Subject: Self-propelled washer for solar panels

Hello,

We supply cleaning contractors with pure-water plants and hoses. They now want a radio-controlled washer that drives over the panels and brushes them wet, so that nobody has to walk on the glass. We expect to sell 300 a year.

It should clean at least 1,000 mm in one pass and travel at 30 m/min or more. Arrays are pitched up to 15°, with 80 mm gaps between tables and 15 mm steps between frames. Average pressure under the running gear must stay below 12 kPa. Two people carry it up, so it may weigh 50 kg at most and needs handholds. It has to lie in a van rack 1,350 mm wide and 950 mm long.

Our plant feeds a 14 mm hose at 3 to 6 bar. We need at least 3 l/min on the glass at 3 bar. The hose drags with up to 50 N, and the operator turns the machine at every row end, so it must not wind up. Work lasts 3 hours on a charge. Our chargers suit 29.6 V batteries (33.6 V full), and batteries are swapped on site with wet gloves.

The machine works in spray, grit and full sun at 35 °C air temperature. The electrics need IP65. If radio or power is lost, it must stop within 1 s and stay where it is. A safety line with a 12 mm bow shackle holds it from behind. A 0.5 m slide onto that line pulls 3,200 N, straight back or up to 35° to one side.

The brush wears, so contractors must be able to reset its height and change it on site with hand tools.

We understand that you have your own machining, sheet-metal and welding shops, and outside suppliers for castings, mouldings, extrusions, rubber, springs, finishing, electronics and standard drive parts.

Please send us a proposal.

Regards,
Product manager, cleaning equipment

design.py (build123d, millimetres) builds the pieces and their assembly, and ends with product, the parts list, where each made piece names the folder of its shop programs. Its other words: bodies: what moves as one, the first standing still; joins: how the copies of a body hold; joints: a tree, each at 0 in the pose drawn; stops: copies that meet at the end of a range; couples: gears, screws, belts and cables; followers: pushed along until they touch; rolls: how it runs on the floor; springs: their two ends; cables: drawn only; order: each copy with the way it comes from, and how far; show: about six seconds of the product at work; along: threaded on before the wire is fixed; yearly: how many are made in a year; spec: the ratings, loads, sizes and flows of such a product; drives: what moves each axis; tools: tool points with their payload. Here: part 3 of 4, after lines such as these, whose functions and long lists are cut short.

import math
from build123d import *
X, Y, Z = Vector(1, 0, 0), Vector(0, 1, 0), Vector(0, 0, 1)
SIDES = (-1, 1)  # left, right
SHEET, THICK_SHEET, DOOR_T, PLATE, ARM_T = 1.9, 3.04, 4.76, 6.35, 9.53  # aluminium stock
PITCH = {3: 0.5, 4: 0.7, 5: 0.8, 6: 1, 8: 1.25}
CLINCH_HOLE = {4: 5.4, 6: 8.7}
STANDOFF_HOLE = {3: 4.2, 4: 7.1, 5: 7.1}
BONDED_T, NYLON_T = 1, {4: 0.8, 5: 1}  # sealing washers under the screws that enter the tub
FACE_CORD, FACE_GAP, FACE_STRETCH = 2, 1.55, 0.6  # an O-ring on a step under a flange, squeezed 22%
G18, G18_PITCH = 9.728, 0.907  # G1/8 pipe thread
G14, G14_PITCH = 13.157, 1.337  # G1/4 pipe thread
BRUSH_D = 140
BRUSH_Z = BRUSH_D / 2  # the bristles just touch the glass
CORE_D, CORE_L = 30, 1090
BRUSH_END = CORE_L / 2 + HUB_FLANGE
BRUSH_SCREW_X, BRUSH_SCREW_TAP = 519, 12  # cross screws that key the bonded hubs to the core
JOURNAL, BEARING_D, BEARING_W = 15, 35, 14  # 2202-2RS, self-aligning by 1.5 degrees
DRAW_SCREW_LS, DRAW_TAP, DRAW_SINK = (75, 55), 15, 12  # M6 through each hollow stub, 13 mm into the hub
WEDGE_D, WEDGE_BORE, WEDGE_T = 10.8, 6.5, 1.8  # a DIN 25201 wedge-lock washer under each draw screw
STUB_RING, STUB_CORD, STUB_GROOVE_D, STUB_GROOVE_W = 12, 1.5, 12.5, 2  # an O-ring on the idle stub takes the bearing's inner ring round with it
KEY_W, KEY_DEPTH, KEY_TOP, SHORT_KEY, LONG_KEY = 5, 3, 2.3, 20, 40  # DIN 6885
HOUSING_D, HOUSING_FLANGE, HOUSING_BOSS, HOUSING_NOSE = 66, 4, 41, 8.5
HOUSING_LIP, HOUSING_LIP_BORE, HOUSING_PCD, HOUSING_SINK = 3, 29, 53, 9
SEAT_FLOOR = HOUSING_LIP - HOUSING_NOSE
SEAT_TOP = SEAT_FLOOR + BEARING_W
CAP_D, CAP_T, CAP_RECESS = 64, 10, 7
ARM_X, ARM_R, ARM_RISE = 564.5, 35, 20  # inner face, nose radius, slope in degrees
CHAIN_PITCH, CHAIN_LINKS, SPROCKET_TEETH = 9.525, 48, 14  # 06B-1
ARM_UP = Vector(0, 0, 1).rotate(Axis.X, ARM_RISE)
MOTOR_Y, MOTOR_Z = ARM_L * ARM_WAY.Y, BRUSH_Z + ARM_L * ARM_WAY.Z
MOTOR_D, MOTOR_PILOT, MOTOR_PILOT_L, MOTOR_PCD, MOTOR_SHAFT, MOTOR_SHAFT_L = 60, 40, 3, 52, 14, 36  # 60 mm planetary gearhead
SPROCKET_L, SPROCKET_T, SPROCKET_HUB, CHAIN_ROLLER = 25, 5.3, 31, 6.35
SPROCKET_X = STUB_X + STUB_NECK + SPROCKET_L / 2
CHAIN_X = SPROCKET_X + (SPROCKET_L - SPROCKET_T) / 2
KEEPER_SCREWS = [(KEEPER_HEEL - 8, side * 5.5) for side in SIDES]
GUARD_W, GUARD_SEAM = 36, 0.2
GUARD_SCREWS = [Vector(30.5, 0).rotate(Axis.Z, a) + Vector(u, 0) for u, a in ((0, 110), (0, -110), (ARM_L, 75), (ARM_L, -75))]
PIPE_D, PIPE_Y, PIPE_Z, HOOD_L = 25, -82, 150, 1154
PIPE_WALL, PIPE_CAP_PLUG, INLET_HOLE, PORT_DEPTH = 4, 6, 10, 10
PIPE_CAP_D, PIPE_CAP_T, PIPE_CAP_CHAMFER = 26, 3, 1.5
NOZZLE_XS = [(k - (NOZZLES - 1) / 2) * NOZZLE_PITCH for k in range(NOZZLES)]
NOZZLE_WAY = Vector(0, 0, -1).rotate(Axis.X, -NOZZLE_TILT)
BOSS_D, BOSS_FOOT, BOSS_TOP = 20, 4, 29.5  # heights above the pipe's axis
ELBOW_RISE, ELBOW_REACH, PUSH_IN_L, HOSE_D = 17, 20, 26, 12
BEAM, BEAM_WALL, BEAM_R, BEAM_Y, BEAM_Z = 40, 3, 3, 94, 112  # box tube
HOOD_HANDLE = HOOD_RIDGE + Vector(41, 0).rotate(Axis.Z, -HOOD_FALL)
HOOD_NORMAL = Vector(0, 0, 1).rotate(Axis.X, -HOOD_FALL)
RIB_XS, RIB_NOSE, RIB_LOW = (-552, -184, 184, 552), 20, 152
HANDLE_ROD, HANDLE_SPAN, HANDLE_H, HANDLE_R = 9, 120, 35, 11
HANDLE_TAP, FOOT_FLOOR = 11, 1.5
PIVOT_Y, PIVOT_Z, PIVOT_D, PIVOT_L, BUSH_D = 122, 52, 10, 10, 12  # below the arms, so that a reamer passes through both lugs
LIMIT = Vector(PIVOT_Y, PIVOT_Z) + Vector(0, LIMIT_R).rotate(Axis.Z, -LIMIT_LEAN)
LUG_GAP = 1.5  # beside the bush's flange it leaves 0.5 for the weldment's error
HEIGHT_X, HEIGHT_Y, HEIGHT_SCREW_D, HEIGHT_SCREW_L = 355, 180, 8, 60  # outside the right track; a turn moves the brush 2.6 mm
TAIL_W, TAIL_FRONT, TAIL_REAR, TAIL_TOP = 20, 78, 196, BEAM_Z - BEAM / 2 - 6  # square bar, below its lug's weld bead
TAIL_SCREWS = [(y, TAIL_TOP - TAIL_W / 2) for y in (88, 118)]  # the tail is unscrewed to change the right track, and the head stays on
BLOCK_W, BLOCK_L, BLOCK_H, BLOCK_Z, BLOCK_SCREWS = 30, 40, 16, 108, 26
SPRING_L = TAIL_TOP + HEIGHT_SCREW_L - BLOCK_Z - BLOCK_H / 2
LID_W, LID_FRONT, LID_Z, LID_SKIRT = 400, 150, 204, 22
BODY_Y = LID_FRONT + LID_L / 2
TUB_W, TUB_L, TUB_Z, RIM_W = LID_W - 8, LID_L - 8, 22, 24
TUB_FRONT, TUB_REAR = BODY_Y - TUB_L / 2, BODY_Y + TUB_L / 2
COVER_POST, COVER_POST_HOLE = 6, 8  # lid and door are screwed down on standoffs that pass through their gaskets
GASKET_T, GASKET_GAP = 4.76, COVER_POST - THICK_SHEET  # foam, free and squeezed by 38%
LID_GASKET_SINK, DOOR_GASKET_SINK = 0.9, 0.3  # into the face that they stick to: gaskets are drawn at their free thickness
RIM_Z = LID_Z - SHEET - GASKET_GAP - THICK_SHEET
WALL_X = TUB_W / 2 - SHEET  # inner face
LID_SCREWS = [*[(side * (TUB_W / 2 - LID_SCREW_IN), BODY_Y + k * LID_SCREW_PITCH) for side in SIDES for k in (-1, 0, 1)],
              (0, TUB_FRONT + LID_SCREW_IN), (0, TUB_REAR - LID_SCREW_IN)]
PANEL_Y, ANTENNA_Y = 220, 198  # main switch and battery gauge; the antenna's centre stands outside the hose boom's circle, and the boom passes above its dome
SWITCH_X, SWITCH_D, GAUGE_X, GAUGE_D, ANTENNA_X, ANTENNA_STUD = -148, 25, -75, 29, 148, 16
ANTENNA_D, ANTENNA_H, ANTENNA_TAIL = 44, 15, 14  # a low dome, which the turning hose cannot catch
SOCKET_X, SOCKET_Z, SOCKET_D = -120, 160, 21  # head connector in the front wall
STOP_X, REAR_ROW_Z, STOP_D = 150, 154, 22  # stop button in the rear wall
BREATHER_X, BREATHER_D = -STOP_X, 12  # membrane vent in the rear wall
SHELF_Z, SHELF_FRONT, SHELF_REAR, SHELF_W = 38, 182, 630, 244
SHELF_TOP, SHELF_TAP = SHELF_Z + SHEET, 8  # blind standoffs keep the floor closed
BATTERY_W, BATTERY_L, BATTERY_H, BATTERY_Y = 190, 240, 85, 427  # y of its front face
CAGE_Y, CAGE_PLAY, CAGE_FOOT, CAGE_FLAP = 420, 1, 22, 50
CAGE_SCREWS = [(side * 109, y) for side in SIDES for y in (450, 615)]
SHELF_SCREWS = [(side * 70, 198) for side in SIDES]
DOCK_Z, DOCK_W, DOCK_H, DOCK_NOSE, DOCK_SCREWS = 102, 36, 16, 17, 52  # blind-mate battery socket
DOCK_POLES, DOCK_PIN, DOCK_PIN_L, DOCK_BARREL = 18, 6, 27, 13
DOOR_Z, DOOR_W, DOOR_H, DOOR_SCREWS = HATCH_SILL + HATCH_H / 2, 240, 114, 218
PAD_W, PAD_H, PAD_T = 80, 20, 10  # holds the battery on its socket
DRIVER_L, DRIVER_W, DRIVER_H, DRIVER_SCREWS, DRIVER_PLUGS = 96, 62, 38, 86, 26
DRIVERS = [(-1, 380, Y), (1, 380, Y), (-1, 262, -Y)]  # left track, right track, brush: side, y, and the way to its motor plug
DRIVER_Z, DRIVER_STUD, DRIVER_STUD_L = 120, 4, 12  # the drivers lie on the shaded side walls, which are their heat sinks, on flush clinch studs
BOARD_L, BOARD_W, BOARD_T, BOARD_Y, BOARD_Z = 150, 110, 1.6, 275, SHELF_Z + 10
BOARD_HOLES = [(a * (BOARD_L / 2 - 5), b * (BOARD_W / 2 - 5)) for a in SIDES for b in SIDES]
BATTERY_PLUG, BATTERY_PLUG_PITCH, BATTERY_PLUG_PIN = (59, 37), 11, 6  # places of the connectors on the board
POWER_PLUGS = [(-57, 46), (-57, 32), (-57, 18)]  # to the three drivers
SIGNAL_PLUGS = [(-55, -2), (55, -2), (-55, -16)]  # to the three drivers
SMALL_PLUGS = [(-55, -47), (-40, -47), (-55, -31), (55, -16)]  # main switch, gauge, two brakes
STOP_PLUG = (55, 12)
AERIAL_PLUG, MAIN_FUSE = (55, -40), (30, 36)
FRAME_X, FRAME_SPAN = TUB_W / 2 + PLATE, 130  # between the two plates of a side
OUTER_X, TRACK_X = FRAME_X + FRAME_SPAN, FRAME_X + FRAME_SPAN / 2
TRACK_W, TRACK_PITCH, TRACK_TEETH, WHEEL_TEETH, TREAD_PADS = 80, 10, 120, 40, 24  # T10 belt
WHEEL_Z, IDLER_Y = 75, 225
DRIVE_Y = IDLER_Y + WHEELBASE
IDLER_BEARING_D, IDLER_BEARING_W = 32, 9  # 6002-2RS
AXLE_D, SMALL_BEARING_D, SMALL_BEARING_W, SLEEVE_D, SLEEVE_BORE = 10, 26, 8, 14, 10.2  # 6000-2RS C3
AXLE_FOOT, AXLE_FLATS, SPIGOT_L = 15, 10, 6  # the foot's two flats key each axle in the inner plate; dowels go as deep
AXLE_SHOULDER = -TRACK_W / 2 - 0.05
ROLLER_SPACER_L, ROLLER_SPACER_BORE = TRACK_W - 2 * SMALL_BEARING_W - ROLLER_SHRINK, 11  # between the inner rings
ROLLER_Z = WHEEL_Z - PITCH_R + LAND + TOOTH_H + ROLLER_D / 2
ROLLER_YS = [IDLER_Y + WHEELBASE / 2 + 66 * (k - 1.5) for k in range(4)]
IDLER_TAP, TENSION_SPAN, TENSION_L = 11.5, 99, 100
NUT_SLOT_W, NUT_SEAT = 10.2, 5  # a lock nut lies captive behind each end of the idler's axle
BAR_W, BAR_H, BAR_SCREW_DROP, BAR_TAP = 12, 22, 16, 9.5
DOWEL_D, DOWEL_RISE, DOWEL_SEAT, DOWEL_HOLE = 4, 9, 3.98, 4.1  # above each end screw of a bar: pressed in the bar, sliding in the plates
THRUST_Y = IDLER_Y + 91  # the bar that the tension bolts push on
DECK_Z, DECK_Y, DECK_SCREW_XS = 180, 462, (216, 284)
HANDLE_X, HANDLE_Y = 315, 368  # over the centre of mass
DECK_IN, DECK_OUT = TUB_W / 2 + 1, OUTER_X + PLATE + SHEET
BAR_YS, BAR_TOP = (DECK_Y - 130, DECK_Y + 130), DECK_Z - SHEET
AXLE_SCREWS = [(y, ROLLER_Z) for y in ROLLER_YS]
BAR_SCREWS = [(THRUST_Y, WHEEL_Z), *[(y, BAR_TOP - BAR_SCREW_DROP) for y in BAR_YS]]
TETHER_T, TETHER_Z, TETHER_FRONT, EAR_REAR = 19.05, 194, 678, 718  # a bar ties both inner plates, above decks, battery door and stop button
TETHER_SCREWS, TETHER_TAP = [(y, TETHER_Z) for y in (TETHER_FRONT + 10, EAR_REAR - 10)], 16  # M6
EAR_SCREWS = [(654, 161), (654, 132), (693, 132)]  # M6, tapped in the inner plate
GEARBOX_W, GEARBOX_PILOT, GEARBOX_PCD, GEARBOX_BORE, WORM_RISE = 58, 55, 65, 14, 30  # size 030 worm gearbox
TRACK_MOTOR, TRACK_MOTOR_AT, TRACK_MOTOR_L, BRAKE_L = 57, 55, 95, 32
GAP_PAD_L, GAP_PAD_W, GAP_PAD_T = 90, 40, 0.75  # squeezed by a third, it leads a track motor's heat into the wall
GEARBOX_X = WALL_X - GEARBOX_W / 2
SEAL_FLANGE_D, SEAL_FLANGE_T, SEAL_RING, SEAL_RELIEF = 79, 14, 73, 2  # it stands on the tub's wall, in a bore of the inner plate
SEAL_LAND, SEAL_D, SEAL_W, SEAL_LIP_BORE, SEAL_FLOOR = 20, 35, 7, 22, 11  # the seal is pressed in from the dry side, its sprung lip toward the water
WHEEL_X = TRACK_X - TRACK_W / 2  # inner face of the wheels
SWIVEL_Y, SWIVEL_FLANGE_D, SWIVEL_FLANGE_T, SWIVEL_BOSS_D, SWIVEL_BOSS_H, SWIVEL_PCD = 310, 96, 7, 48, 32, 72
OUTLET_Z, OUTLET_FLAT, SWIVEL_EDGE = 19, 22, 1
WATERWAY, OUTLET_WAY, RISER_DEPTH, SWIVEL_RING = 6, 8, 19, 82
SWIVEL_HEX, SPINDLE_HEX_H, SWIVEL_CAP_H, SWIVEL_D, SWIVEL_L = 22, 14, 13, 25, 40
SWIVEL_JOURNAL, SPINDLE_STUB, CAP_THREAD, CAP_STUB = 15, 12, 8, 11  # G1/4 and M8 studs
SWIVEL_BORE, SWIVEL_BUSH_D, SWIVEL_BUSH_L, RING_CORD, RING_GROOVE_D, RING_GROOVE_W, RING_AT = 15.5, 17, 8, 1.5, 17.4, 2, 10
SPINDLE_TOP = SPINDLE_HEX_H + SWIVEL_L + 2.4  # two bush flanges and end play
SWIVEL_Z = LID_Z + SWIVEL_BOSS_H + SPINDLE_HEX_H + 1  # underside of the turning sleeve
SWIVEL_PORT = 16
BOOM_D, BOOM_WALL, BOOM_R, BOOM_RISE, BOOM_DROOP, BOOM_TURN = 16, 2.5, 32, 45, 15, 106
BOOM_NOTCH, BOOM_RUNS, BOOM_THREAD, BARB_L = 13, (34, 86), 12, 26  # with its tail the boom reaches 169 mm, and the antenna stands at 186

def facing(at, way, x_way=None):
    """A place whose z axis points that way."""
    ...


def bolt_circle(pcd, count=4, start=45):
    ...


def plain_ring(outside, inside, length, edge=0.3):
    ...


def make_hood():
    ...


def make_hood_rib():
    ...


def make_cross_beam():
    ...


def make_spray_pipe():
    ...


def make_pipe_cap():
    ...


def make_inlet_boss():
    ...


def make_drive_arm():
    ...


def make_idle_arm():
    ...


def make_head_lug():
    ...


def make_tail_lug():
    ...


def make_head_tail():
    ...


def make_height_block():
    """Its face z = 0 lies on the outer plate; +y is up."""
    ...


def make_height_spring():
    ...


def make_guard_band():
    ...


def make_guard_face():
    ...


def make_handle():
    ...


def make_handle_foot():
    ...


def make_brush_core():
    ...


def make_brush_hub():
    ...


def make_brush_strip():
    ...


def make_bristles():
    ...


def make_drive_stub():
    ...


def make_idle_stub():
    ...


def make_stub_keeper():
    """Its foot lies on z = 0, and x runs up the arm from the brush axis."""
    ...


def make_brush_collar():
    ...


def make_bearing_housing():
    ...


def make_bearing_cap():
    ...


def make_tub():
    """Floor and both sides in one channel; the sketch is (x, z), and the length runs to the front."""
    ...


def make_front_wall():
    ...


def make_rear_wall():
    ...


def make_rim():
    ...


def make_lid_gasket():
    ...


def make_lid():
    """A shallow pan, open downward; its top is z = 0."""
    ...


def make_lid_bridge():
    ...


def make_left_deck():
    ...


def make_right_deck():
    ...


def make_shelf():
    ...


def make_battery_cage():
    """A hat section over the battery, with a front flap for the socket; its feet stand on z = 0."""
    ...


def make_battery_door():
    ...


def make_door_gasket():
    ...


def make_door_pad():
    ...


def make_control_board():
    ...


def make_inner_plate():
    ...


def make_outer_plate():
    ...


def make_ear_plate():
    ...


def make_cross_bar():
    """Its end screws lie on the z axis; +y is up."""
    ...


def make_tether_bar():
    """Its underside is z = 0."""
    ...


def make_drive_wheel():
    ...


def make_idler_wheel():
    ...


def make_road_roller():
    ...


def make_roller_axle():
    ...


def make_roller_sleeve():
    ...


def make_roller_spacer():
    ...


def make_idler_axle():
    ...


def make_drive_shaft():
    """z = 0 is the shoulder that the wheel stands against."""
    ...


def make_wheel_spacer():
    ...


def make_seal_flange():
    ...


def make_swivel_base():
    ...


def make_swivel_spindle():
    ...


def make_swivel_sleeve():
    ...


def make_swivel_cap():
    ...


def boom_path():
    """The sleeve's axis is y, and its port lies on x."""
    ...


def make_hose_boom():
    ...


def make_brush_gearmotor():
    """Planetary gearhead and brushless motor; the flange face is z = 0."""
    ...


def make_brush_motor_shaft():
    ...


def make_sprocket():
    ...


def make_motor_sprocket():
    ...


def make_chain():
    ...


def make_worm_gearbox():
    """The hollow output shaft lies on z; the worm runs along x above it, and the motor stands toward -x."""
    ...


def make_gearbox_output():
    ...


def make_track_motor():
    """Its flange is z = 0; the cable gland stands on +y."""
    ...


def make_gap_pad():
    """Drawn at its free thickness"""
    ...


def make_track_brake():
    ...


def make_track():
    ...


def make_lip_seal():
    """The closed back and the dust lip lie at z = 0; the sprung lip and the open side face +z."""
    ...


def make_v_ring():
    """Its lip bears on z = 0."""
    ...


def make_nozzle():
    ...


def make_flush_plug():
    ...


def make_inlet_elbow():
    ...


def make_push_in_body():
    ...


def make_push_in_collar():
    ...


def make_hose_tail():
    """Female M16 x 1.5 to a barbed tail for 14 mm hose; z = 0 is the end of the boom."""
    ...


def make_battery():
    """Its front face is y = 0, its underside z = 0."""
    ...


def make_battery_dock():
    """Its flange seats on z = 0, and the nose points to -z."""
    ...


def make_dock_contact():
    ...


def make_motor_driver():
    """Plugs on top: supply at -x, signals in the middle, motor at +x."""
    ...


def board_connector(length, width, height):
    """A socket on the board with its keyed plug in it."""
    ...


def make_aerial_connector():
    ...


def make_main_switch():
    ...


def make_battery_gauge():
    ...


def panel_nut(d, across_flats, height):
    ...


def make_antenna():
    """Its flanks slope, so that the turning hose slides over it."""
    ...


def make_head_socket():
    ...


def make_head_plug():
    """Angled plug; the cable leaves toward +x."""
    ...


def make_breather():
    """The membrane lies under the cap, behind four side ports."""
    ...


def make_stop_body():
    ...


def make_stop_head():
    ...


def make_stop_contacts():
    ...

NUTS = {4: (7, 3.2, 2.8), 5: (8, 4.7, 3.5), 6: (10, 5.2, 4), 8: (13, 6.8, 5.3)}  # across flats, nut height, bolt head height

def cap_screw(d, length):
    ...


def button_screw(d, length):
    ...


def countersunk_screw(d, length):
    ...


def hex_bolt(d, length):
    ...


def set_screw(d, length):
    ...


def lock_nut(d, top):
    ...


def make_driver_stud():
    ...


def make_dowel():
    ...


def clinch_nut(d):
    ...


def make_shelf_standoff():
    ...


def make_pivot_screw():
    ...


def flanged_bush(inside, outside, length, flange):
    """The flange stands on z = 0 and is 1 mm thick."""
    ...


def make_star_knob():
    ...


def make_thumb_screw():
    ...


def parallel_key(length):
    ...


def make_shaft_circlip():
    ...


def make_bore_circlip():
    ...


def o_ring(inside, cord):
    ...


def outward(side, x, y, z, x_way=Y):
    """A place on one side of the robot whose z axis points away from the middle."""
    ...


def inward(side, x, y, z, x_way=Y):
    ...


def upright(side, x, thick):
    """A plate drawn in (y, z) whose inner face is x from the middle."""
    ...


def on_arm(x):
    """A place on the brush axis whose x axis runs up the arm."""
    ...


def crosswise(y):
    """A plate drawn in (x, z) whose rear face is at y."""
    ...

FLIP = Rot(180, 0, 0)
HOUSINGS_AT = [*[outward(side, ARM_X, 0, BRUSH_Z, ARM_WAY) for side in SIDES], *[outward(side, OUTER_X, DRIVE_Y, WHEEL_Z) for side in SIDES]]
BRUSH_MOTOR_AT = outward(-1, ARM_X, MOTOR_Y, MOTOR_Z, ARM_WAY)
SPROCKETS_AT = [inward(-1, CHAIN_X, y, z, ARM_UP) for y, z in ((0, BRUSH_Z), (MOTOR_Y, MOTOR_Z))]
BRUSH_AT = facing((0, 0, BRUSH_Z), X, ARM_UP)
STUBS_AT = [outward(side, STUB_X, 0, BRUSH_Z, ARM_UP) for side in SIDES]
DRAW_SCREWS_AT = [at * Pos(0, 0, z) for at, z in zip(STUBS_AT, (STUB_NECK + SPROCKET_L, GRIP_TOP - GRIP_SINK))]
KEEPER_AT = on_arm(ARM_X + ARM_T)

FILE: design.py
CAPS_AT = [at * Pos(0, 0, PLATE) for at in HOUSINGS_AT[2:]]
SEALS_AT = [outward(side, TUB_W / 2, DRIVE_Y, WHEEL_Z) for side in SIDES]
SHAFTS_AT = [outward(side, WHEEL_X, DRIVE_Y, WHEEL_Z) for side in SIDES]
GEARBOXES_AT = [facing((side * GEARBOX_X, DRIVE_Y, WHEEL_Z), X, Y) for side in SIDES]
TRACK_MOTORS_AT = [facing((side * GEARBOX_X, DRIVE_Y - TRACK_MOTOR_AT, WHEEL_Z + WORM_RISE), -Y, X) for side in SIDES]
IDLERS_AT = [outward(side, TRACK_X, IDLER_Y, WHEEL_Z) for side in SIDES]
ROLLERS_AT = [outward(side, TRACK_X, y, ROLLER_Z) for side in SIDES for y in ROLLER_YS]
FRAME_SCREWS_AT, AXLE_SCREWS_AT = ([inward(side, WALL_X, y, z) for side in SIDES for y, z in places] for places in (BAR_SCREWS, AXLE_SCREWS))
BARS_AT = [outward(side, TRACK_X, y, z, Y * side) for side in SIDES for y, z in BAR_SCREWS]
GEARBOX_SCREWS_AT = [at * hole * Pos(0, 0, SEAL_FLANGE_T) for at in SEALS_AT for hole in bolt_circle(GEARBOX_PCD)]
ENDS = (FLIP, Pos())  # of a wheel or roller: inner, outer
LARGE_BEARINGS_AT = [at * Pos(0, 0, SEAT_FLOOR) for at in HOUSINGS_AT]
IDLER_BEARINGS_AT = [at * end * Pos(0, 0, TRACK_W / 2 - IDLER_BEARING_W) for at in IDLERS_AT for end in ENDS]
SHAFT_CIRCLIPS_AT = [*[at * Pos(0, 0, BEARING_W) for at in LARGE_BEARINGS_AT[2:]], *[at * Pos(0, 0, IDLER_BEARING_W) for at in IDLER_BEARINGS_AT]]
SMALL_BEARINGS_AT = [at * end * Pos(0, 0, TRACK_W / 2 - SMALL_BEARING_W) for at in ROLLERS_AT for end in ENDS]
TENSIONERS_AT = [facing((side * (TRACK_X + end * TENSION_SPAN / 2), IDLER_Y, WHEEL_Z), -Y, X) for side in SIDES for end in SIDES]
DECK_AT = Pos(0, DECK_Y, DECK_Z)
HANDLES_AT = [*[Pos(side * HANDLE_X, HANDLE_Y, DECK_Z) * Rot(0, 0, 90) for side in SIDES], facing((0, HOOD_HANDLE.X, HOOD_HANDLE.Y), HOOD_NORMAL, X)]
FEET_AT = [at * Pos(end * HANDLE_SPAN / 2, 0, 0) for at in HANDLES_AT for end in SIDES]
LUG_X = FRAME_X + LUG_GAP
SPRING_AT = Pos(HEIGHT_X, HEIGHT_Y, BLOCK_Z + BLOCK_H / 2)
KNOB_AT = SPRING_AT * Pos(0, 0, SPRING_L)
SWIVEL_AT = Pos(0, SWIVEL_Y, LID_Z)
SWIVEL_SCREWS_AT = [SWIVEL_AT * at * Pos(0, 0, SWIVEL_FLANGE_T) for at in bolt_circle(SWIVEL_PCD, 6, 0)]
SLEEVE_AT = Pos(0, SWIVEL_Y, SWIVEL_Z) * Rot(0, 0, BOOM_TURN)
BOOM_AT = SLEEVE_AT * Pos(0, 0, SWIVEL_PORT) * Rot(90, 0, 0)
TAIL_AT = BOOM_AT * facing(boom_path() @ 1, boom_path() % 1)
ELBOW_AT = Pos(0, PIPE_Y, PIPE_Z + BOSS_TOP) * Rot(0, 0, 90)
PUSH_INS_AT = [SWIVEL_AT * facing((0, -OUTLET_FLAT, OUTLET_Z), -Y, X), ELBOW_AT * facing((ELBOW_REACH, 0, ELBOW_RISE), X, Y)]
NOZZLES_AT = [facing(Vector(x, PIPE_Y, PIPE_Z) + NOZZLE_WAY * PIPE_D / 2, NOZZLE_WAY, X) for x in NOZZLE_XS]
SWITCH_AT, GAUGE_AT, ANTENNA_AT = Pos(SWITCH_X, PANEL_Y, LID_Z), Pos(GAUGE_X, PANEL_Y, LID_Z), Pos(ANTENNA_X, ANTENNA_Y, LID_Z)
SOCKET_AT = facing((SOCKET_X, TUB_FRONT, SOCKET_Z), -Y, -X)
STOP_AT, BREATHER_AT = (facing((x, TUB_REAR, REAR_ROW_Z), Y, X) for x in (STOP_X, BREATHER_X))
DOOR_AT = facing((0, TUB_REAR + GASKET_GAP, DOOR_Z), Y, -X)
THUMB_SCREWS_AT = [DOOR_AT * Pos(end * DOOR_SCREWS / 2, 0, DOOR_T) for end in SIDES]
DOCK_AT = facing((0, CAGE_Y, DOCK_Z), -Y, X)
DRIVERS_AT = [inward(side, WALL_X, y, DRIVER_Z, way) for side, y, way in DRIVERS]
DRIVER_STUDS_AT = [at * Pos(end * DRIVER_SCREWS / 2, 0, 0) for at in DRIVERS_AT for end in SIDES]
BOARD_AT = Pos(0, BOARD_Y, BOARD_Z + BOARD_T)
BATTERY_PLUG_SIZE, POWER_PLUG_SIZE = (21, 10, 30), (10.2, 5.2, 18)  # XT90, XT30
SIGNAL_PLUG_SIZE, STOP_PLUG_SIZE, SMALL_PLUG_SIZE = (14.9, 5.8, 10), (12.4, 5.8, 10), (7.4, 5.8, 10)  # XH


def behind(thick):
    """On the back of a panel, pointing away from it."""
    return Pos(0, 0, -thick) * FLIP


if __name__ == "__main__":
    hood_rib, pipe_cap, head_lug, handle, handle_foot = make_hood_rib(), make_pipe_cap(), make_head_lug(), make_handle(), make_handle_foot()
    brush_hub, housing, bearing_cap = make_brush_hub(), make_bearing_housing(), make_bearing_cap()
    inner_plate, outer_plate, ear_plate, cross_bar, dowel = make_inner_plate(), make_outer_plate(), make_ear_plate(), make_cross_bar(), make_dowel()
    drive_wheel, idler_wheel, drive_shaft, idler_axle = make_drive_wheel(), make_idler_wheel(), make_drive_shaft(), make_idler_axle()
    road_roller, roller_axle, roller_sleeve, roller_spacer = make_road_roller(), make_roller_axle(), make_roller_sleeve(), make_roller_spacer()
    wheel_spacer, seal_flange, lip_seal, v_ring, track = make_wheel_spacer(), make_seal_flange(), make_lip_seal(), make_v_ring(), make_track()
    gearbox, gearbox_output, track_motor, track_brake = make_worm_gearbox(), make_gearbox_output(), make_track_motor(), make_track_brake()
    motor_driver, driver_stud, gap_pad, nozzle, flush_plug = make_motor_driver(), make_driver_stud(), make_gap_pad(), make_nozzle(), make_flush_plug()
    push_in_body, push_in_collar, dock_contact = make_push_in_body(), make_push_in_collar(), make_dock_contact()
    swivel_ring, flange_ring = o_ring(SWIVEL_JOURNAL, RING_CORD), o_ring(SEAL_RING, FACE_CORD)
    bonded_seal = plain_ring(10, 6.7, BONDED_T, 0)  # steel ring and rubber lip drawn as one, tightened
    wedge_washer = plain_ring(WEDGE_D, WEDGE_BORE, WEDGE_T, 0)  # the glued pair drawn as one, without its cams
    lid_washer, door_washer = plain_ring(9, 4.3, NYLON_T[4], 0), plain_ring(10, 5.3, NYLON_T[5], 0)
    large_inner, large_outer = plain_ring(21, JOURNAL, BEARING_W, 0), plain_ring(BEARING_D, 21.6, BEARING_W)
    idler_inner, idler_outer = plain_ring(20.4, JOURNAL, IDLER_BEARING_W, 0), plain_ring(IDLER_BEARING_D, 21, IDLER_BEARING_W)
    small_inner, small_outer = plain_ring(15.1, AXLE_D, SMALL_BEARING_W, 0), plain_ring(SMALL_BEARING_D, 15.7, SMALL_BEARING_W)
    shaft_circlip, bore_circlip, short_key, long_key = make_shaft_circlip(), make_bore_circlip(), parallel_key(SHORT_KEY), parallel_key(LONG_KEY)
    pivot_screw, thumb_screw = make_pivot_screw(), make_thumb_screw()
    pivot_bush, swivel_bush = flanged_bush(PIVOT_D, BUSH_D, 7, 18), flanged_bush(SWIVEL_JOURNAL, SWIVEL_BUSH_D, SWIVEL_BUSH_L + 1, 23)
    cap = {size: cap_screw(*size) for size in ((3, 45), (4, 10), (5, 12), (6, 16), (6, 25), (6, 30))}
    button = {size: button_screw(*size) for size in ((3, 6), (4, 8), (4, 10), (4, 16), (5, 12), (6, 12), (6, 16), (6, 20))}
    clinch = {d: clinch_nut(d) for d in CLINCH_HOLE}
    cover_post = {d: plain_ring(STANDOFF_HOLE[d], d, COVER_POST, 0) for d in (4, 5)}
    housing_screw, sprocket_screw = countersunk_screw(4, 10), set_screw(5, 6)
    motor_screw, tension_bolt = hex_bolt(5, 20), hex_bolt(6, TENSION_L)
    driver_nut, tension_nut, pivot_nut = lock_nut(4, 5), lock_nut(6, 7), panel_nut(8, NUTS[8][0], 4)
    washer = {5: plain_ring(10, 5.3, 1, 0), 6: plain_ring(18, 6.4, 1.6, 0)}
    shelf_standoff, board_standoff = make_shelf_standoff(), plain_ring(STANDOFF_HOLE[3], 3, BOARD_Z - SHELF_Z, 0)
    power_plug, signal_plug, small_plug = (board_connector(*size) for size in (POWER_PLUG_SIZE, SIGNAL_PLUG_SIZE, SMALL_PLUG_SIZE))

    assembly = Compound(children=[
        crosswise(BODY_Y) * make_tub(),  # Tub-1
        crosswise(TUB_FRONT + SHEET) * make_front_wall(),  # Front wall-1
        crosswise(TUB_REAR) * make_rear_wall(),  # Rear wall-1
        Pos(0, 0, RIM_Z) * make_rim(),  # Rim-1
        *[Pos(x, y, RIM_Z) * cover_post[4] for x, y in LID_SCREWS],  # Rim standoff
        *[DOOR_AT * Pos(end * DOOR_SCREWS / 2, 0, -COVER_POST) * cover_post[5] for end in SIDES],  # Door standoff
        *[Pos(x, y, TUB_Z) * shelf_standoff for x, y in CAGE_SCREWS + SHELF_SCREWS],  # Shelf standoff
        Pos(0, 0, RIM_Z + THICK_SHEET - LID_GASKET_SINK) * make_lid_gasket(),  # Lid gasket-1
        Pos(0, BODY_Y, LID_Z) * make_lid(),  # Lid-1
        SWIVEL_AT * Pos(0, 0, -SHEET) * make_lid_bridge(),  # Lid bridge-1
        *[SWIVEL_AT * at * behind(2 * SHEET) * clinch[6] for at in bolt_circle(SWIVEL_PCD, 6, 0)],  # Swivel nut
        *[Pos(x, y, LID_Z) * lid_washer for x, y in LID_SCREWS],  # Lid washer
        *[Pos(x, y, LID_Z + NYLON_T[4]) * button[4, 10] for x, y in LID_SCREWS],  # Lid screw
        DECK_AT * make_left_deck(),  # Left deck-1
        DECK_AT * make_right_deck(),  # Right deck-1
        *[Pos(side * x, y, DECK_Z) * cap[4, 10] for side in SIDES for x in DECK_SCREW_XS for y in BAR_YS],  # Deck screw
        *[outward(side, DECK_OUT, y, z) * button[6, 20] for side in SIDES for y, z in BAR_SCREWS[1:]],  # Skirt screw
        *[at * Pos(0, 0, FOOT_FLOOR) * handle for at in HANDLES_AT],  # Handle
        *[at * handle_foot for at in FEET_AT],  # Handle foot
        *[at * behind(SHEET) * button[5, 12] for at in FEET_AT],  # Handle screw
        BREATHER_AT * make_breather(),  # Breather-1
        BREATHER_AT * behind(THICK_SHEET) * panel_nut(BREATHER_D, 17, 5),  # Breather nut-1

        *[upright(side, TUB_W / 2, PLATE) * inner_plate for side in SIDES],  # Inner plate
        *[upright(side, OUTER_X, PLATE) * outer_plate for side in SIDES],  # Outer plate
        Pos(0, 0, TETHER_Z - TETHER_T / 2) * make_tether_bar(),  # Tether bar-1
        *[upright(side, FRAME_X, PLATE) * ear_plate for side in SIDES],  # Ear plate
        *[outward(side, FRAME_X + PLATE, y, z) * button[6, 12] for side in SIDES for y, z in EAR_SCREWS],  # Ear screw
        *[outward(side, FRAME_X + PLATE, y, z) * cap[6, 25] for side in SIDES for y, z in TETHER_SCREWS],  # Tether screw
        *[at * cross_bar for at in BARS_AT],  # Cross bar
        *[at * Pos(0, DOWEL_RISE, 0) * end * Pos(0, 0, FRAME_SPAN / 2 - SPIGOT_L) * dowel for at in BARS_AT for end in ENDS],  # Dowel
        *[at * bonded_seal for at in FRAME_SCREWS_AT + AXLE_SCREWS_AT + GEARBOX_SCREWS_AT + SWIVEL_SCREWS_AT],  # Bonded seal
        *[at * Pos(0, 0, BONDED_T) * button[6, 20] for at in FRAME_SCREWS_AT],  # Frame screw
        *[at * Pos(0, 0, BONDED_T) * button[6, 12] for at in AXLE_SCREWS_AT],  # Axle screw
        *[outward(side, OUTER_X + PLATE, y, z) * button[6, 16] for side in SIDES for y, z in AXLE_SCREWS + BAR_SCREWS[:1]],  # Plate screw
        *[at * roller_axle for at in ROLLERS_AT],  # Roller axle
        *[at * road_roller for at in ROLLERS_AT],  # Road roller
        *[at * Pos(0, 0, -AXLE_SHOULDER) * roller_sleeve for at in ROLLERS_AT],  # Roller sleeve
        *[at * Pos(0, 0, -ROLLER_SPACER_L / 2) * roller_spacer for at in ROLLERS_AT],  # Roller spacer
        *[at * small_inner for at in SMALL_BEARINGS_AT],  # Roller bearing inner ring
        *[at * small_outer for at in SMALL_BEARINGS_AT],  # Roller bearing outer ring
        *[at * idler_axle for at in IDLERS_AT],  # Idler axle
        *[at * idler_wheel for at in IDLERS_AT],  # Idler wheel
        *[at * idler_inner for at in IDLER_BEARINGS_AT],  # Idler bearing inner ring
        *[at * idler_outer for at in IDLER_BEARINGS_AT],  # Idler bearing outer ring
        *[outward(side, OUTER_X + PLATE, IDLER_Y, WHEEL_Z) * washer[6] for side in SIDES],  # Idler washer
        *[outward(side, OUTER_X + PLATE + 1.6, IDLER_Y, WHEEL_Z) * button[6, 12] for side in SIDES],  # Idler screw
        *[at * Pos(0, 0, TENSION_L + IDLER_Y + BAR_W / 2 - THRUST_Y) * tension_bolt for at in TENSIONERS_AT],  # Tension bolt
        *[at * behind(NUT_SEAT) * Rot(0, 0, 90) * tension_nut for at in TENSIONERS_AT],  # Tension nut
        *[at * gearbox for at in GEARBOXES_AT],  # Worm gearbox
        *[at * gearbox_output for at in GEARBOXES_AT],  # Gearbox output
        *[at * track_motor for at in TRACK_MOTORS_AT],  # Track motor
        *[at * Pos(0, 0, TRACK_MOTOR_L) * track_brake for at in TRACK_MOTORS_AT],  # Track brake
        *[inward(side, WALL_X, DRIVE_Y - TRACK_MOTOR_AT - TRACK_MOTOR_L / 2, WHEEL_Z + WORM_RISE) * gap_pad for side in SIDES],  # Gap pad
        *[at * seal_flange for at in SEALS_AT],  # Seal flange
        *[at * Pos(0, 0, FACE_GAP / 2) * flange_ring for at in SEALS_AT],  # Flange O-ring
        *[at * Pos(0, 0, SEAL_FLOOR - SEAL_W) * lip_seal for at in SEALS_AT],  # Lip seal
        *[at * Pos(0, 0, SEAL_FLANGE_T) * v_ring for at in SEALS_AT],  # V-ring
        *[at * Pos(0, 0, BONDED_T) * cap[6, 25] for at in GEARBOX_SCREWS_AT],  # Gearbox screw
        *[at * drive_shaft for at in SHAFTS_AT],  # Drive shaft
        *[at * Pos(d / 2 - KEY_DEPTH, 0, z) * long_key for at in SHAFTS_AT for d, z in ((GEARBOX_BORE, GEARBOX_X - WHEEL_X), (JOURNAL, TRACK_W / 2))],  # Drive key
        *[at * Pos(0, 0, TRACK_W / 2) * drive_wheel for at in SHAFTS_AT],  # Drive wheel
        *[at * Pos(0, 0, TRACK_W + 0.05) * wheel_spacer for at in SHAFTS_AT],  # Wheel spacer
        *[facing((side * TRACK_X, IDLER_Y, WHEEL_Z), X, Y) * track for side in SIDES],  # Track

        *[at * housing for at in HOUSINGS_AT],  # Bearing housing
        *[at * hole * behind(HOUSING_FLANGE) * housing_screw for at in HOUSINGS_AT for hole in bolt_circle(HOUSING_PCD)],  # Housing screw
        *[at * large_inner for at in LARGE_BEARINGS_AT],  # Bearing inner ring
        *[at * large_outer for at in LARGE_BEARINGS_AT],  # Bearing outer ring
        *[at * Pos(0, 0, SEAT_TOP + 0.05) * bore_circlip for at in HOUSINGS_AT],  # Bore circlip
        *[at * Pos(0, 0, 0.05) * shaft_circlip for at in SHAFT_CIRCLIPS_AT],  # Shaft circlip
        *[at * bearing_cap for at in CAPS_AT],  # Bearing cap
        *[at * hole * Pos(0, 0, CAP_T) * button[4, 16] for at in CAPS_AT for hole in bolt_circle(HOUSING_PCD, 2, 0)],  # Bearing cap screw

        Plane.YZ.location * make_hood(),  # Hood-1
        *[Plane.YZ.offset(x - THICK_SHEET / 2).location * hood_rib for x in RIB_XS],  # Hood rib
        facing((0, BEAM_Y, BEAM_Z), X, Y) * make_cross_beam(),  # Cross beam-1
        on_arm(-ARM_X - ARM_T) * make_drive_arm(),  # Drive arm-1
        on_arm(ARM_X) * make_idle_arm(),  # Idle arm-1
        *[upright(side, LUG_X, PLATE) * head_lug for side in SIDES],  # Head lug
        upright(1, HEIGHT_X - TAIL_W / 2 - ARM_T, ARM_T) * make_tail_lug(),  # Tail lug-1
        facing((HEIGHT_X, TAIL_FRONT, TAIL_TOP - TAIL_W / 2), Y, X) * make_head_tail(),  # Head tail-1
        *[outward(1, HEIGHT_X + TAIL_W / 2, y, z) * cap[6, 30] for y, z in TAIL_SCREWS],  # Tail screw
        Pos(0, PIPE_Y, PIPE_Z) * make_spray_pipe(),  # Spray pipe-1
        *[outward(side, HOOD_L / 2, PIPE_Y, PIPE_Z) * pipe_cap for side in SIDES],  # Pipe cap
        *[outward(side, HOOD_L / 2 + PIPE_CAP_T, PIPE_Y, PIPE_Z) * flush_plug for side in SIDES],  # Flush plug
        Pos(0, PIPE_Y, PIPE_Z) * make_inlet_boss(),  # Inlet boss-1
        ELBOW_AT * make_inlet_elbow(),  # Inlet elbow-1
        *[at * nozzle for at in NOZZLES_AT],  # Nozzle
        on_arm(SHEET - ARM_X - ARM_T - GUARD_W) * make_guard_band(),  # Guard band-1
        on_arm(-ARM_X - ARM_T - GUARD_W) * make_guard_face(),  # Guard face-1
        *[on_arm(-ARM_X - ARM_T - GUARD_W) * Pos(at) * FLIP * cap[3, 45] for at in GUARD_SCREWS],  # Guard screw
        BRUSH_MOTOR_AT * make_brush_gearmotor(),  # Brush gearmotor-1
        outward(-1, ARM_X, MOTOR_Y, MOTOR_Z, ARM_UP) * make_brush_motor_shaft(),  # Brush motor shaft-1
        *[BRUSH_MOTOR_AT * at * Pos(0, 0, ARM_T) * washer[5] for at in bolt_circle(MOTOR_PCD)],  # Motor washer
        *[BRUSH_MOTOR_AT * at * Pos(0, 0, ARM_T + 1) * motor_screw for at in bolt_circle(MOTOR_PCD)],  # Motor screw
        SPROCKETS_AT[0] * make_sprocket(),  # Sprocket-1
        SPROCKETS_AT[1] * make_motor_sprocket(),  # Motor sprocket-1
        *[at * Pos(d / 2 - KEY_DEPTH, 0, CHAIN_X - SPROCKET_X) * short_key for at, d in zip(SPROCKETS_AT, (JOURNAL, MOTOR_SHAFT))],  # Sprocket key
        *[at * facing((d / 2 - KEY_DEPTH + KEY_W + 6, 0, SPROCKET_L / 2), X) * sprocket_screw for at, d in zip(SPROCKETS_AT, (JOURNAL, MOTOR_SHAFT))],  # Sprocket screw
        on_arm(-CHAIN_X) * make_chain(),  # Chain-1
        BRUSH_AT * make_brush_core(),  # Brush core-1
        BRUSH_AT * make_brush_strip(),  # Brush strip-1
        BRUSH_AT * make_bristles(),  # Bristles-1
        *[outward(side, CORE_L / 2, 0, BRUSH_Z, ARM_UP) * brush_hub for side in SIDES],  # Brush hub
        outward(-1, BRUSH_END, 0, BRUSH_Z) * make_brush_collar(),  # Brush collar-1
        STUBS_AT[0] * make_drive_stub(),  # Drive stub-1
        STUBS_AT[1] * make_idle_stub(),  # Idle stub-1
        STUBS_AT[1] * Pos(0, 0, -BEARING_W / 2) * o_ring(STUB_RING, STUB_CORD),  # Stub O-ring-1
        *[BRUSH_AT * facing((-CORE_D / 2, 0, side * BRUSH_SCREW_X), -X) * cap[5, 12] for side in SIDES],  # Brush screw
        *[at * wedge_washer for at in DRAW_SCREWS_AT],  # Draw washer
        DRAW_SCREWS_AT[0] * Pos(0, 0, WEDGE_T) * cap_screw(6, DRAW_SCREW_LS[0]),  # Drive draw screw-1
        DRAW_SCREWS_AT[1] * Pos(0, 0, WEDGE_T) * cap_screw(6, DRAW_SCREW_LS[1]),  # Idle draw screw-1
        KEEPER_AT * make_stub_keeper(),  # Stub keeper-1
        *[KEEPER_AT * Pos(*at, SHEET) * button[4, 10] for at in KEEPER_SCREWS],  # Keeper screw

        *[inward(side, LUG_X, PIVOT_Y, PIVOT_Z) * pivot_bush for side in SIDES],  # Pivot bush
        *[outward(side, FRAME_X, PIVOT_Y, PIVOT_Z) * pivot_screw for side in SIDES],  # Pivot screw
        *[outward(side, FRAME_X, LIMIT.X, LIMIT.Y) * pivot_screw for side in SIDES],  # Limit screw
        *[inward(side, TUB_W / 2, y, z, Z) * pivot_nut for side in SIDES for y, z in ((PIVOT_Y, PIVOT_Z), (LIMIT.X, LIMIT.Y))],  # Pivot nut
        outward(1, OUTER_X + PLATE, HEIGHT_Y, BLOCK_Z) * make_height_block(),  # Height block-1
        *[inward(1, OUTER_X, HEIGHT_Y + end * BLOCK_SCREWS / 2, BLOCK_Z) * button[6, 16] for end in SIDES],  # Block screw
        SPRING_AT * make_height_spring(),  # Height spring-1
        KNOB_AT * make_star_knob(),  # Star knob-1

        SWIVEL_AT * make_swivel_base(),  # Swivel base-1
        SWIVEL_AT * Pos(0, 0, FACE_GAP / 2) * o_ring(SWIVEL_RING, FACE_CORD),  # Base O-ring-1
        *[at * Pos(0, 0, BONDED_T) * cap[6, 16] for at in SWIVEL_SCREWS_AT],  # Swivel screw
        SWIVEL_AT * Pos(0, 0, SWIVEL_BOSS_H) * make_swivel_spindle(),  # Swivel spindle-1
        SLEEVE_AT * make_swivel_sleeve(),  # Swivel sleeve-1
        *[SLEEVE_AT * at * swivel_bush for at in (FLIP, Pos(0, 0, SWIVEL_L))],  # Swivel bush
        *[SLEEVE_AT * Pos(0, 0, z) * swivel_ring for z in (RING_AT, SWIVEL_L - RING_AT)],  # O-ring

        SWIVEL_AT * Pos(0, 0, SWIVEL_BOSS_H + SPINDLE_TOP) * make_swivel_cap(),  # Swivel cap-1
        BOOM_AT * make_hose_boom(),  # Hose boom-1
        TAIL_AT * make_hose_tail(),  # Hose tail-1
        *[at * push_in_body for at in PUSH_INS_AT],  # Push-in fitting
        *[at * push_in_collar for at in PUSH_INS_AT],  # Push-in collar

        Pos(0, 0, SHELF_Z) * make_shelf(),  # Shelf-1
        Pos(0, 0, SHELF_TOP) * make_battery_cage(),  # Battery cage-1
        *[Pos(x, y, SHELF_TOP + SHEET) * button[4, 10] for x, y in CAGE_SCREWS],  # Cage screw
        *[Pos(x, y, SHELF_TOP) * button[4, 8] for x, y in SHELF_SCREWS],  # Shelf screw
        Pos(0, BATTERY_Y, SHELF_TOP) * make_battery(),  # Battery-1
        DOCK_AT * make_battery_dock(),  # Battery dock-1
        *[DOCK_AT * Pos(end * DOCK_POLES / 2, 0, 0) * dock_contact for end in SIDES],  # Dock contact
        *[DOCK_AT * Pos(end * DOCK_SCREWS / 2, 0, 0) * behind(SHEET) * clinch[4] for end in SIDES],  # Dock nut
        *[DOCK_AT * Pos(end * DOCK_SCREWS / 2, 0, 3) * button[4, 8] for end in SIDES],  # Dock screw
        DOOR_AT * make_battery_door(),  # Battery door-1
        DOOR_AT * Pos(0, 0, DOOR_GASKET_SINK - GASKET_T) * make_door_gasket(),  # Door gasket-1
        DOOR_AT * Pos(0, 0, -PAD_T) * make_door_pad(),  # Door pad-1
        *[at * door_washer for at in THUMB_SCREWS_AT],  # Door washer
        *[at * Pos(0, 0, NYLON_T[5]) * thumb_screw for at in THUMB_SCREWS_AT],  # Thumb screw
        *[at * motor_driver for at in DRIVERS_AT],  # Motor driver
        *[at * Pos(0, 0, -SHEET) * driver_stud for at in DRIVER_STUDS_AT],  # Driver stud
        *[at * Pos(0, 0, 3) * driver_nut for at in DRIVER_STUDS_AT],  # Driver nut
        *[Pos(x, BOARD_Y + y, SHELF_Z) * board_standoff for x, y in BOARD_HOLES],  # Board standoff
        BOARD_AT * Pos(0, 0, -BOARD_T) * make_control_board(),  # Control board-1
        *[BOARD_AT * Pos(at) * button[3, 6] for at in BOARD_HOLES],  # Board screw
        BOARD_AT * Pos(BATTERY_PLUG) * board_connector(*BATTERY_PLUG_SIZE),  # Battery connector-1
        *[BOARD_AT * Pos(at) * power_plug for at in POWER_PLUGS],  # Power connector
        *[BOARD_AT * Pos(at) * signal_plug for at in SIGNAL_PLUGS],  # Signal connector
        *[BOARD_AT * Pos(at) * small_plug for at in SMALL_PLUGS],  # Two-pin connector
        BOARD_AT * Pos(STOP_PLUG) * board_connector(*STOP_PLUG_SIZE),  # Stop connector-1
        BOARD_AT * Pos(AERIAL_PLUG) * make_aerial_connector(),  # Aerial connector-1
        SWITCH_AT * make_main_switch(),  # Main switch-1
        SWITCH_AT * behind(SHEET) * panel_nut(SWITCH_D, 29, 3),  # Main switch nut-1
        GAUGE_AT * make_battery_gauge(),  # Battery gauge-1
        GAUGE_AT * behind(SHEET) * panel_nut(GAUGE_D, 35, 6),  # Battery gauge nut-1
        ANTENNA_AT * make_antenna(),  # Antenna-1
        ANTENNA_AT * behind(SHEET) * panel_nut(ANTENNA_STUD, 22, 5),  # Antenna nut-1
        SOCKET_AT * make_head_socket(),  # Head socket-1
        SOCKET_AT * behind(SHEET) * panel_nut(SOCKET_D, 26, 4),  # Head socket nut-1
        SOCKET_AT * make_head_plug(),  # Head plug-1
        STOP_AT * make_stop_body(),  # Stop button-1
        STOP_AT * make_stop_head(),  # Stop button head-1
        STOP_AT * behind(THICK_SHEET) * panel_nut(STOP_D, 26, 6),  # Stop button nut-1
        STOP_AT * make_stop_contacts(),  # Stop button contacts-1
    ])


# ---------------------------------------------------------------- product


SHEET_AL, BAR_AL, STAINLESS, ACETAL = "aluminium 5052-H32", "aluminium 6061-T6", "stainless steel 304", "acetal (POM)"
GREY, YELLOW, PALE, DARK, BRIGHT = "#8a9296 paint", "#d89410 paint", "#dcdde0 paint", "#2c2e32 anodised aluminium", "aluminium"
WHITE = "#f4f5f2 paint"  # keeps the sun's heat out of the tub


def made(material, finish, *names):
    return {name: {"folder": name.lower().replace(" ", "_"), "material": material, "finish": finish} for name in names}


def standard(size, *names):
    return {name: {"bought": size, "finish": "stainless steel"} for name in names}


def unit(bought, material, finish, grams, *threads, **more):
    return {"bought": bought, "material": material, "finish": finish, "grams": grams, **({"threads": list(threads)} if threads else {}), **more}


def thread(male, d, pitch, start, end, at=Pos()):
    """Along the z axis of a place."""
    return {"male": male, "d": d, "pitch": pitch, "from": xyz(at * Pos(0, 0, start)), "to": xyz(at * Pos(0, 0, end))}


def xyz(point):
    return [round(c, 3) for c in (point.position if isinstance(point, Location) else Vector(point))]


def copies(piece, first, last=None):
    return [f"{piece}-{n}" for n in range(first, (last or first) + 1)]


def half_of(piece, count, side):
    """The copies on one side; the left ones come first."""
    return copies(piece, 1, count // 2) if side < 0 else copies(piece, count // 2 + 1, count)


SMALL_BEARING, IDLER_BEARING = "ball bearing 6000-2RS C3, 10 x 26 x 8, sealed, stainless", "ball bearing 6002-2RS, 15 x 32 x 9, sealed, stainless"
LARGE_BEARING = "self-aligning ball bearing 2202-2RS, 15 x 35 x 14, sealed, stainless"
BREATHER = "membrane vent M12 x 1.5, 4 l/min at 70 mbar, IP68, with O-ring and lock nut"
STRIP_BRUSH = f"spiral strip brush {CORE_D} x {BRUSH_D}, 0.2 mm nylon bristles in a stainless channel"
BRUSH_MOTOR = "brushless motor 24 V 120 W with Hall sensors and planetary gearbox 5:1, 600 rpm, 1.8 N m, IP65"
TRACK_DRIVE = "brushless motor 24 V 150 W with Hall sensors, worm gearbox size 030 30:1, hollow shaft 14, and power-off brake"
PUSH_IN = "push-in fitting G1/4 with sealing ring, 12 mm tube, straight, for water, 10 bar"
SWITCH = "latching push switch 25 mm, 1 NO, 36 V 5 A, IP67"
GAUGE = "round battery gauge 29 mm, 8 to 60 V, 0.2 W, IP67"
ANTENNA = f"dome antenna 868 MHz, 50 ohm, {ANTENNA_D} x {ANTENNA_H}, on a sealed M{ANTENNA_STUD} stud with nut, IP67"
SOCKET = "circular panel socket 21 mm, 3 x 15 A and 5 signal pins, keyed, IP68"
DOCK = "blind-mate battery socket, 2 poles, 60 V 50 A"
STOP = "emergency stop button 22 mm, 30 mm head, twist release, 2 NC, 10 A, IP65"

PIECES = {
    **made(SHEET_AL, YELLOW, "Tub", "Front wall", "Rear wall", "Rim", "Battery door"),
    **made(SHEET_AL, WHITE, "Lid", "Lid bridge"),
    **made(SHEET_AL, PALE, "Left deck", "Right deck"),
    **made(SHEET_AL, BRIGHT, "Shelf", "Battery cage"),
    **made(SHEET_AL, GREY, "Hood", "Hood rib", "Guard band", "Guard face"),
    **made(BAR_AL, GREY, "Cross beam", "Drive arm", "Idle arm", "Head lug", "Tail lug", "Spray pipe", "Pipe cap", "Inlet boss"),
    **made(BAR_AL, DARK, "Bearing housing", "Bearing cap", "Brush hub"),
    **made(BAR_AL, BRIGHT, "Inner plate", "Outer plate", "Cross bar", "Roller sleeve", "Roller spacer", "Wheel spacer", "Seal flange", "Swivel base", "Height block"),
    **made(BAR_AL, BRIGHT, "Drive wheel", "Idler wheel", "Head tail", "Tether bar", "Ear plate"),
    **made(STAINLESS, "stainless steel", "Handle", "Handle foot", "Roller axle", "Idler axle", "Drive shaft", "Brush core", "Drive stub", "Idle stub",
           "Swivel spindle", "Swivel sleeve", "Swivel cap", "Hose boom", "Height spring", "Stub keeper"),
    **made("brass C360", "brass", "Brush collar"),
    **made(ACETAL, "white plastic", "Road roller"),
    **made("foam", "black foam", "Lid gasket", "Door gasket", "Door pad"),
    **made("FR4", "green", "Control board"),

    **standard("CLINCH M4", "Dock nut"),
    **standard(f"STUD M{DRIVER_STUD}x{DRIVER_STUD_L}", "Driver stud"),
    **standard("CLINCH M6", "Swivel nut"),
    **standard(f"STANDOFF M4x{COVER_POST}", "Rim standoff"),
    **standard(f"STANDOFF M5x{COVER_POST}", "Door standoff"),
    **standard("STANDOFF M3x10", "Board standoff"),
    **standard("ISO7380 M3x6", "Board screw"),
    **standard("ISO7380 M4x8", "Dock screw", "Shelf screw"),
    **standard("ISO7380 M4x10", "Lid screw", "Cage screw", "Keeper screw"),
    **standard("ISO7380 M4x16", "Bearing cap screw"),
    **standard("ISO7380 M5x12", "Handle screw"),
    **standard("ISO7380 M6x12", "Idler screw", "Axle screw", "Ear screw"),
    **standard("ISO7380 M6x16", "Plate screw", "Block screw"),
    **standard("ISO7380 M6x20", "Frame screw", "Skirt screw"),
    **standard("ISO4762 M3x45", "Guard screw"),
    **standard("ISO4762 M4x10", "Deck screw"),
    **standard("ISO4762 M5x12", "Brush screw"),
    **standard("ISO4762 M6x16", "Swivel screw"),
    **standard("ISO4762 M6x25", "Gearbox screw", "Tether screw"),
    **standard("ISO4762 M6x30", "Tail screw"),
    **standard(f"ISO4762 M6x{DRAW_SCREW_LS[0]}", "Drive draw screw"),
    **standard(f"ISO4762 M6x{DRAW_SCREW_LS[1]}", "Idle draw screw"),
    **standard(f"ISO2338 {DOWEL_D}x{2 * SPIGOT_L}", "Dowel"),
    **standard("ISO10642 M4x10", "Housing screw"),
    **standard("ISO4026 M5x6", "Sprocket screw"),
    **standard("ISO4017 M5x20", "Motor screw"),  # a spanner reaches them behind the chain
    **standard(f"ISO4017 M6x{TENSION_L}", "Tension bolt"),
    **standard("ISO10511 M4", "Driver nut"),
    **standard("ISO7040 M6", "Tension nut"),
    **standard("ISO4035 M8", "Pivot nut"),
    **standard("ISO7089 M5", "Motor washer"),
    "Roller bearing inner ring": unit(SMALL_BEARING, "stainless steel 420", "steel", 6),
    "Roller bearing outer ring": unit(SMALL_BEARING, "stainless steel 420", "steel", 13),
    "Idler bearing inner ring": unit(IDLER_BEARING, "stainless steel 420", "steel", 10),
    "Idler bearing outer ring": unit(IDLER_BEARING, "stainless steel 420", "steel", 20),
    "Bearing inner ring": unit(LARGE_BEARING, "stainless steel 420", "steel", 18),
    "Bearing outer ring": unit(LARGE_BEARING, "stainless steel 420", "steel", 42),
    "O-ring": {"bought": f"ORING {SWIVEL_JOURNAL}x{RING_CORD}", "material": "rubber EPDM"},
    "Flange O-ring": {"bought": f"ORING {SEAL_RING}x{FACE_CORD}", "material": "rubber NBR"},
    "Base O-ring": {"bought": f"ORING {SWIVEL_RING}x{FACE_CORD}", "material": "rubber EPDM"},
    "Stub O-ring": {"bought": f"ORING {STUB_RING}x{STUB_CORD}", "material": "rubber NBR"},
    "Lid washer": {"bought": "NYLON M4", "finish": "white plastic"},
    "Door washer": {"bought": "NYLON M5", "finish": "white plastic"},
    "Bonded seal": unit("bonded seal M6, 6.7 x 10 x 1, stainless ring with nitrile lip", STAINLESS, "stainless steel", 0.3),
    "Shelf standoff": unit("self-clinching standoff M4 x 16, blind, stainless", STAINLESS, "stainless steel", 4.1,
                           thread(False, 4, PITCH[4], SHELF_Z - TUB_Z, SHELF_Z - TUB_Z - SHELF_TAP)),
    "Draw washer": unit(f"wedge-lock washer pair M6, DIN 25201, {WEDGE_BORE} x {WEDGE_D} x {WEDGE_T}, stainless A4", "stainless steel 316", "stainless steel", 0.8),
    "Idler washer": unit("large washer ISO 7093 M6, stainless A2", STAINLESS, "stainless steel", 2.8),
    "Shaft circlip": unit("shaft circlip DIN 471 15 x 1, groove 14.3 x 1.1", "stainless spring steel 301", "stainless steel", 0.7, flexible=True),
    "Bore circlip": unit("bore circlip DIN 472 35 x 1.5, groove 37 x 1.6", "stainless spring steel 301", "stainless steel", 3.5, flexible=True),
    "Sprocket key": unit(f"parallel key DIN6885 A 5 x 5 x {SHORT_KEY}, stainless", STAINLESS, "stainless steel", 3.7),
    "Drive key": unit(f"parallel key DIN6885 A 5 x 5 x {LONG_KEY}, stainless", STAINLESS, "stainless steel", 7.6),
    "Pivot bush": unit("flanged plain bush 10 x 12 x 7, flange 18, plastic", "filled pa6 with solid lubricant", "dark grey plastic", 0.6),
    "Swivel bush": unit("flanged plain bush 15 x 17 x 9, flange 23, plastic", "filled pa6 with solid lubricant", "light grey plastic", 1),
    **{name: unit("shoulder screw 10 x 10, M8, ISO 7379, stainless A2", STAINLESS, "stainless steel", 20, thread(True, 8, PITCH[8], 0, -13))
       for name in ("Pivot screw", "Limit screw")},
    "Star knob": unit(f"star knob 40, DIN 6336, M8x{HEIGHT_SCREW_L} stainless stud with a rounded tip", STAINLESS, "black plastic", 44,
                      thread(True, HEIGHT_SCREW_D, PITCH[HEIGHT_SCREW_D], 0, HEIGHT_SCREW_D / 2 - HEIGHT_SCREW_L)),
    "Thumb screw": unit("wing screw DIN 316 M5x12, stainless", STAINLESS, "stainless steel", 9, thread(True, 5, PITCH[5], 0, -12)),
    "Lip seal": unit("rotary shaft seal 20 x 35 x 7, type AS, nbr", "rubber NBR", "black rubber", 10),
    "V-ring": unit("V-ring seal V-20A, for a shaft of 19 to 21, nbr", "rubber NBR", "black rubber", 1.5),
    "Breather": unit(BREATHER, "PA6", "black plastic", 3, thread(True, BREATHER_D, 1.5, 0, -10)),
    "Breather nut": unit(BREATHER, "PA6", "black plastic", 1, thread(False, BREATHER_D, 1.5, 0, 5)),

    "Brush strip": unit(STRIP_BRUSH, STAINLESS, "blackened steel", 450),
    "Bristles": unit(STRIP_BRUSH, "nylon bristles", "#0c0c0c matt plastic", 1150, flexible=True),
    "Brush gearmotor": unit(BRUSH_MOTOR, "aluminium", "black paint", 1800, *[thread(False, 5, PITCH[5], 0, -12, at) for at in bolt_circle(MOTOR_PCD)]),
    "Brush motor shaft": unit(BRUSH_MOTOR, STAINLESS, "steel", 65),
    **{name: unit(f"sprocket 06B-1, {SPROCKET_TEETH} teeth, bore {d}, keyway 5, stainless", STAINLESS, "steel", 135,
                  thread(False, 5, PITCH[5], SPROCKET_HUB / 2, d / 2 + KEY_TOP, facing((0, 0, SPROCKET_L / 2), X)))
       for name, d in (("Sprocket", JOURNAL), ("Motor sprocket", MOTOR_SHAFT))},
    "Chain": unit(f"roller chain 06B-1, simplex, {CHAIN_LINKS} pitches, stainless", STAINLESS, "steel", 188),
    "Worm gearbox": unit(TRACK_DRIVE, "aluminium", "#b4b8bc paint", 1050,
                         *[thread(False, 6, PITCH[6], GEARBOX_W / 2, GEARBOX_W / 2 - 11, end * at) for end in ENDS for at in bolt_circle(GEARBOX_PCD)]),
    "Gearbox output": unit(TRACK_DRIVE, "steel C45", "steel", 150),
    "Track motor": unit(TRACK_DRIVE, "aluminium", "black paint", 1100),
    "Track brake": unit(TRACK_DRIVE, "steel", "zinc steel", 350),
    "Gap pad": unit(f"thermal pad {GAP_PAD_L} x {GAP_PAD_W} x {GAP_PAD_T}, 3 W/m K, self-adhesive", "silicone", "grey rubber", 8),
    "Track": unit(f"timing belt T10, {TRACK_W} wide, endless, {TRACK_TEETH * TRACK_PITCH} long, with guide rib and soft tread", "rubber", "black rubber", 1250, flexible=True),

    "Nozzle": unit("flat jet nozzle G1/8, 110 degrees, 0.6 l/min at 3 bar, stainless", STAINLESS, "chrome", 12, thread(True, G18, G18_PITCH, 0, -6)),
    "Flush plug": unit("screw plug DIN908 G1/8, stainless, hexagon socket 5, with sealing ring", STAINLESS, "stainless steel", 7, thread(True, G18, G18_PITCH, 0, -8)),
    "Inlet elbow": unit("elbow G1/4 male to female, brass, 16 bar", "brass", "brass", 40, thread(True, G14, G14_PITCH, 0, -8),
                        thread(False, G14, G14_PITCH, 0, -PORT_DEPTH, facing((ELBOW_REACH, 0, ELBOW_RISE), X))),
    "Push-in fitting": unit(PUSH_IN, "brass", "brass", 36, thread(True, G14, G14_PITCH, 0, -7)),
    "Push-in collar": unit(PUSH_IN, ACETAL, "#1438c8 plastic", 1),
    "Hose tail": unit("hose tail M16 x 1.5 female, 14 mm hose, brass, with flat seal", "brass", "brass", 55, thread(False, BOOM_D, 1.5, 2 - BOOM_THREAD, 0)),

    "Battery": unit("lithium-ion battery pack 29.6 V 20 Ah, 40 A, in a keyed hard case, with a protection circuit that reads its own thermistor and cuts off at 60 C", "ABS", "black plastic", 4000),
    "Battery dock": unit(DOCK, "PA6", "black plastic", 14),
    "Dock contact": unit(DOCK, "brass", "gold", 10),
    "Motor driver": unit("brushless motor driver 18 to 50 V, 15 A, Hall inputs, current limit, enable input", "aluminium", "black anodised aluminium", 250),
    "Battery connector": unit("connector XT90, 60 V 45 A, socket and plug", "PA6", "yellow plastic", 15),
    "Power connector": unit("connector XT30, 60 V 15 A, socket and plug", "PA6", "yellow plastic", 2),
    "Signal connector": unit("connector JST XH, 5 poles, 3 A, socket and plug", "PA6", "white plastic", 0.7),
    "Stop connector": unit("connector JST XH, 4 poles, 3 A, socket and plug", "PA6", "white plastic", 0.6),
    "Two-pin connector": unit("connector JST XH, 2 poles, 3 A, socket and plug", "PA6", "white plastic", 0.4),
    "Aerial connector": unit("connector SMA, 50 ohm, socket and plug", "brass", "gold", 5),
    "Main switch": unit(SWITCH, STAINLESS, "#d8d4d6 plastic", 35, thread(True, SWITCH_D, 1, 0, -16)),
    "Main switch nut": unit(SWITCH, STAINLESS, "stainless steel", 5, thread(False, SWITCH_D, 1, 0, 3)),
    "Battery gauge": unit(GAUGE, "ABS", "#1c1e3c plastic", 22, thread(True, GAUGE_D, 1.5, 0, -16)),
    "Battery gauge nut": unit(GAUGE, "ABS", "black plastic", 3, thread(False, GAUGE_D, 1.5, 0, 6)),
    "Antenna": unit(ANTENNA, "ABS", "black plastic", 25, thread(True, ANTENNA_STUD, 1.5, 0, -8)),
    "Antenna nut": unit(ANTENNA, "PA6", "black plastic", 1.3, thread(False, ANTENNA_STUD, 1.5, 0, 5)),
    "Head socket": unit(SOCKET, "PA6", "black plastic", 18, thread(True, SOCKET_D, 1, 0, -10), thread(True, SOCKET_D, 1.5, 3, 13)),
    "Head socket nut": unit(SOCKET, "PA6", "black plastic", 2, thread(False, SOCKET_D, 1, 0, 4)),
    "Head plug": unit("circular angled plug 21 mm, 3 x 15 A and 5 signal pins, keyed, with cable clamp, IP68", "PA6", "black plastic", 25, thread(False, SOCKET_D, 1.5, 3, 13)),
    "Stop button": unit(STOP, "PA6", "black plastic", 14, thread(True, STOP_D, 1.5, 0, -13)),
    "Stop button head": unit(STOP, "PA6", "red plastic", 9),
    "Stop button nut": unit(STOP, "PA6", "grey plastic", 4, thread(False, STOP_D, 1.5, 0, 6)),
    "Stop button contacts": unit(STOP, "PA6", "grey plastic", 28),
}
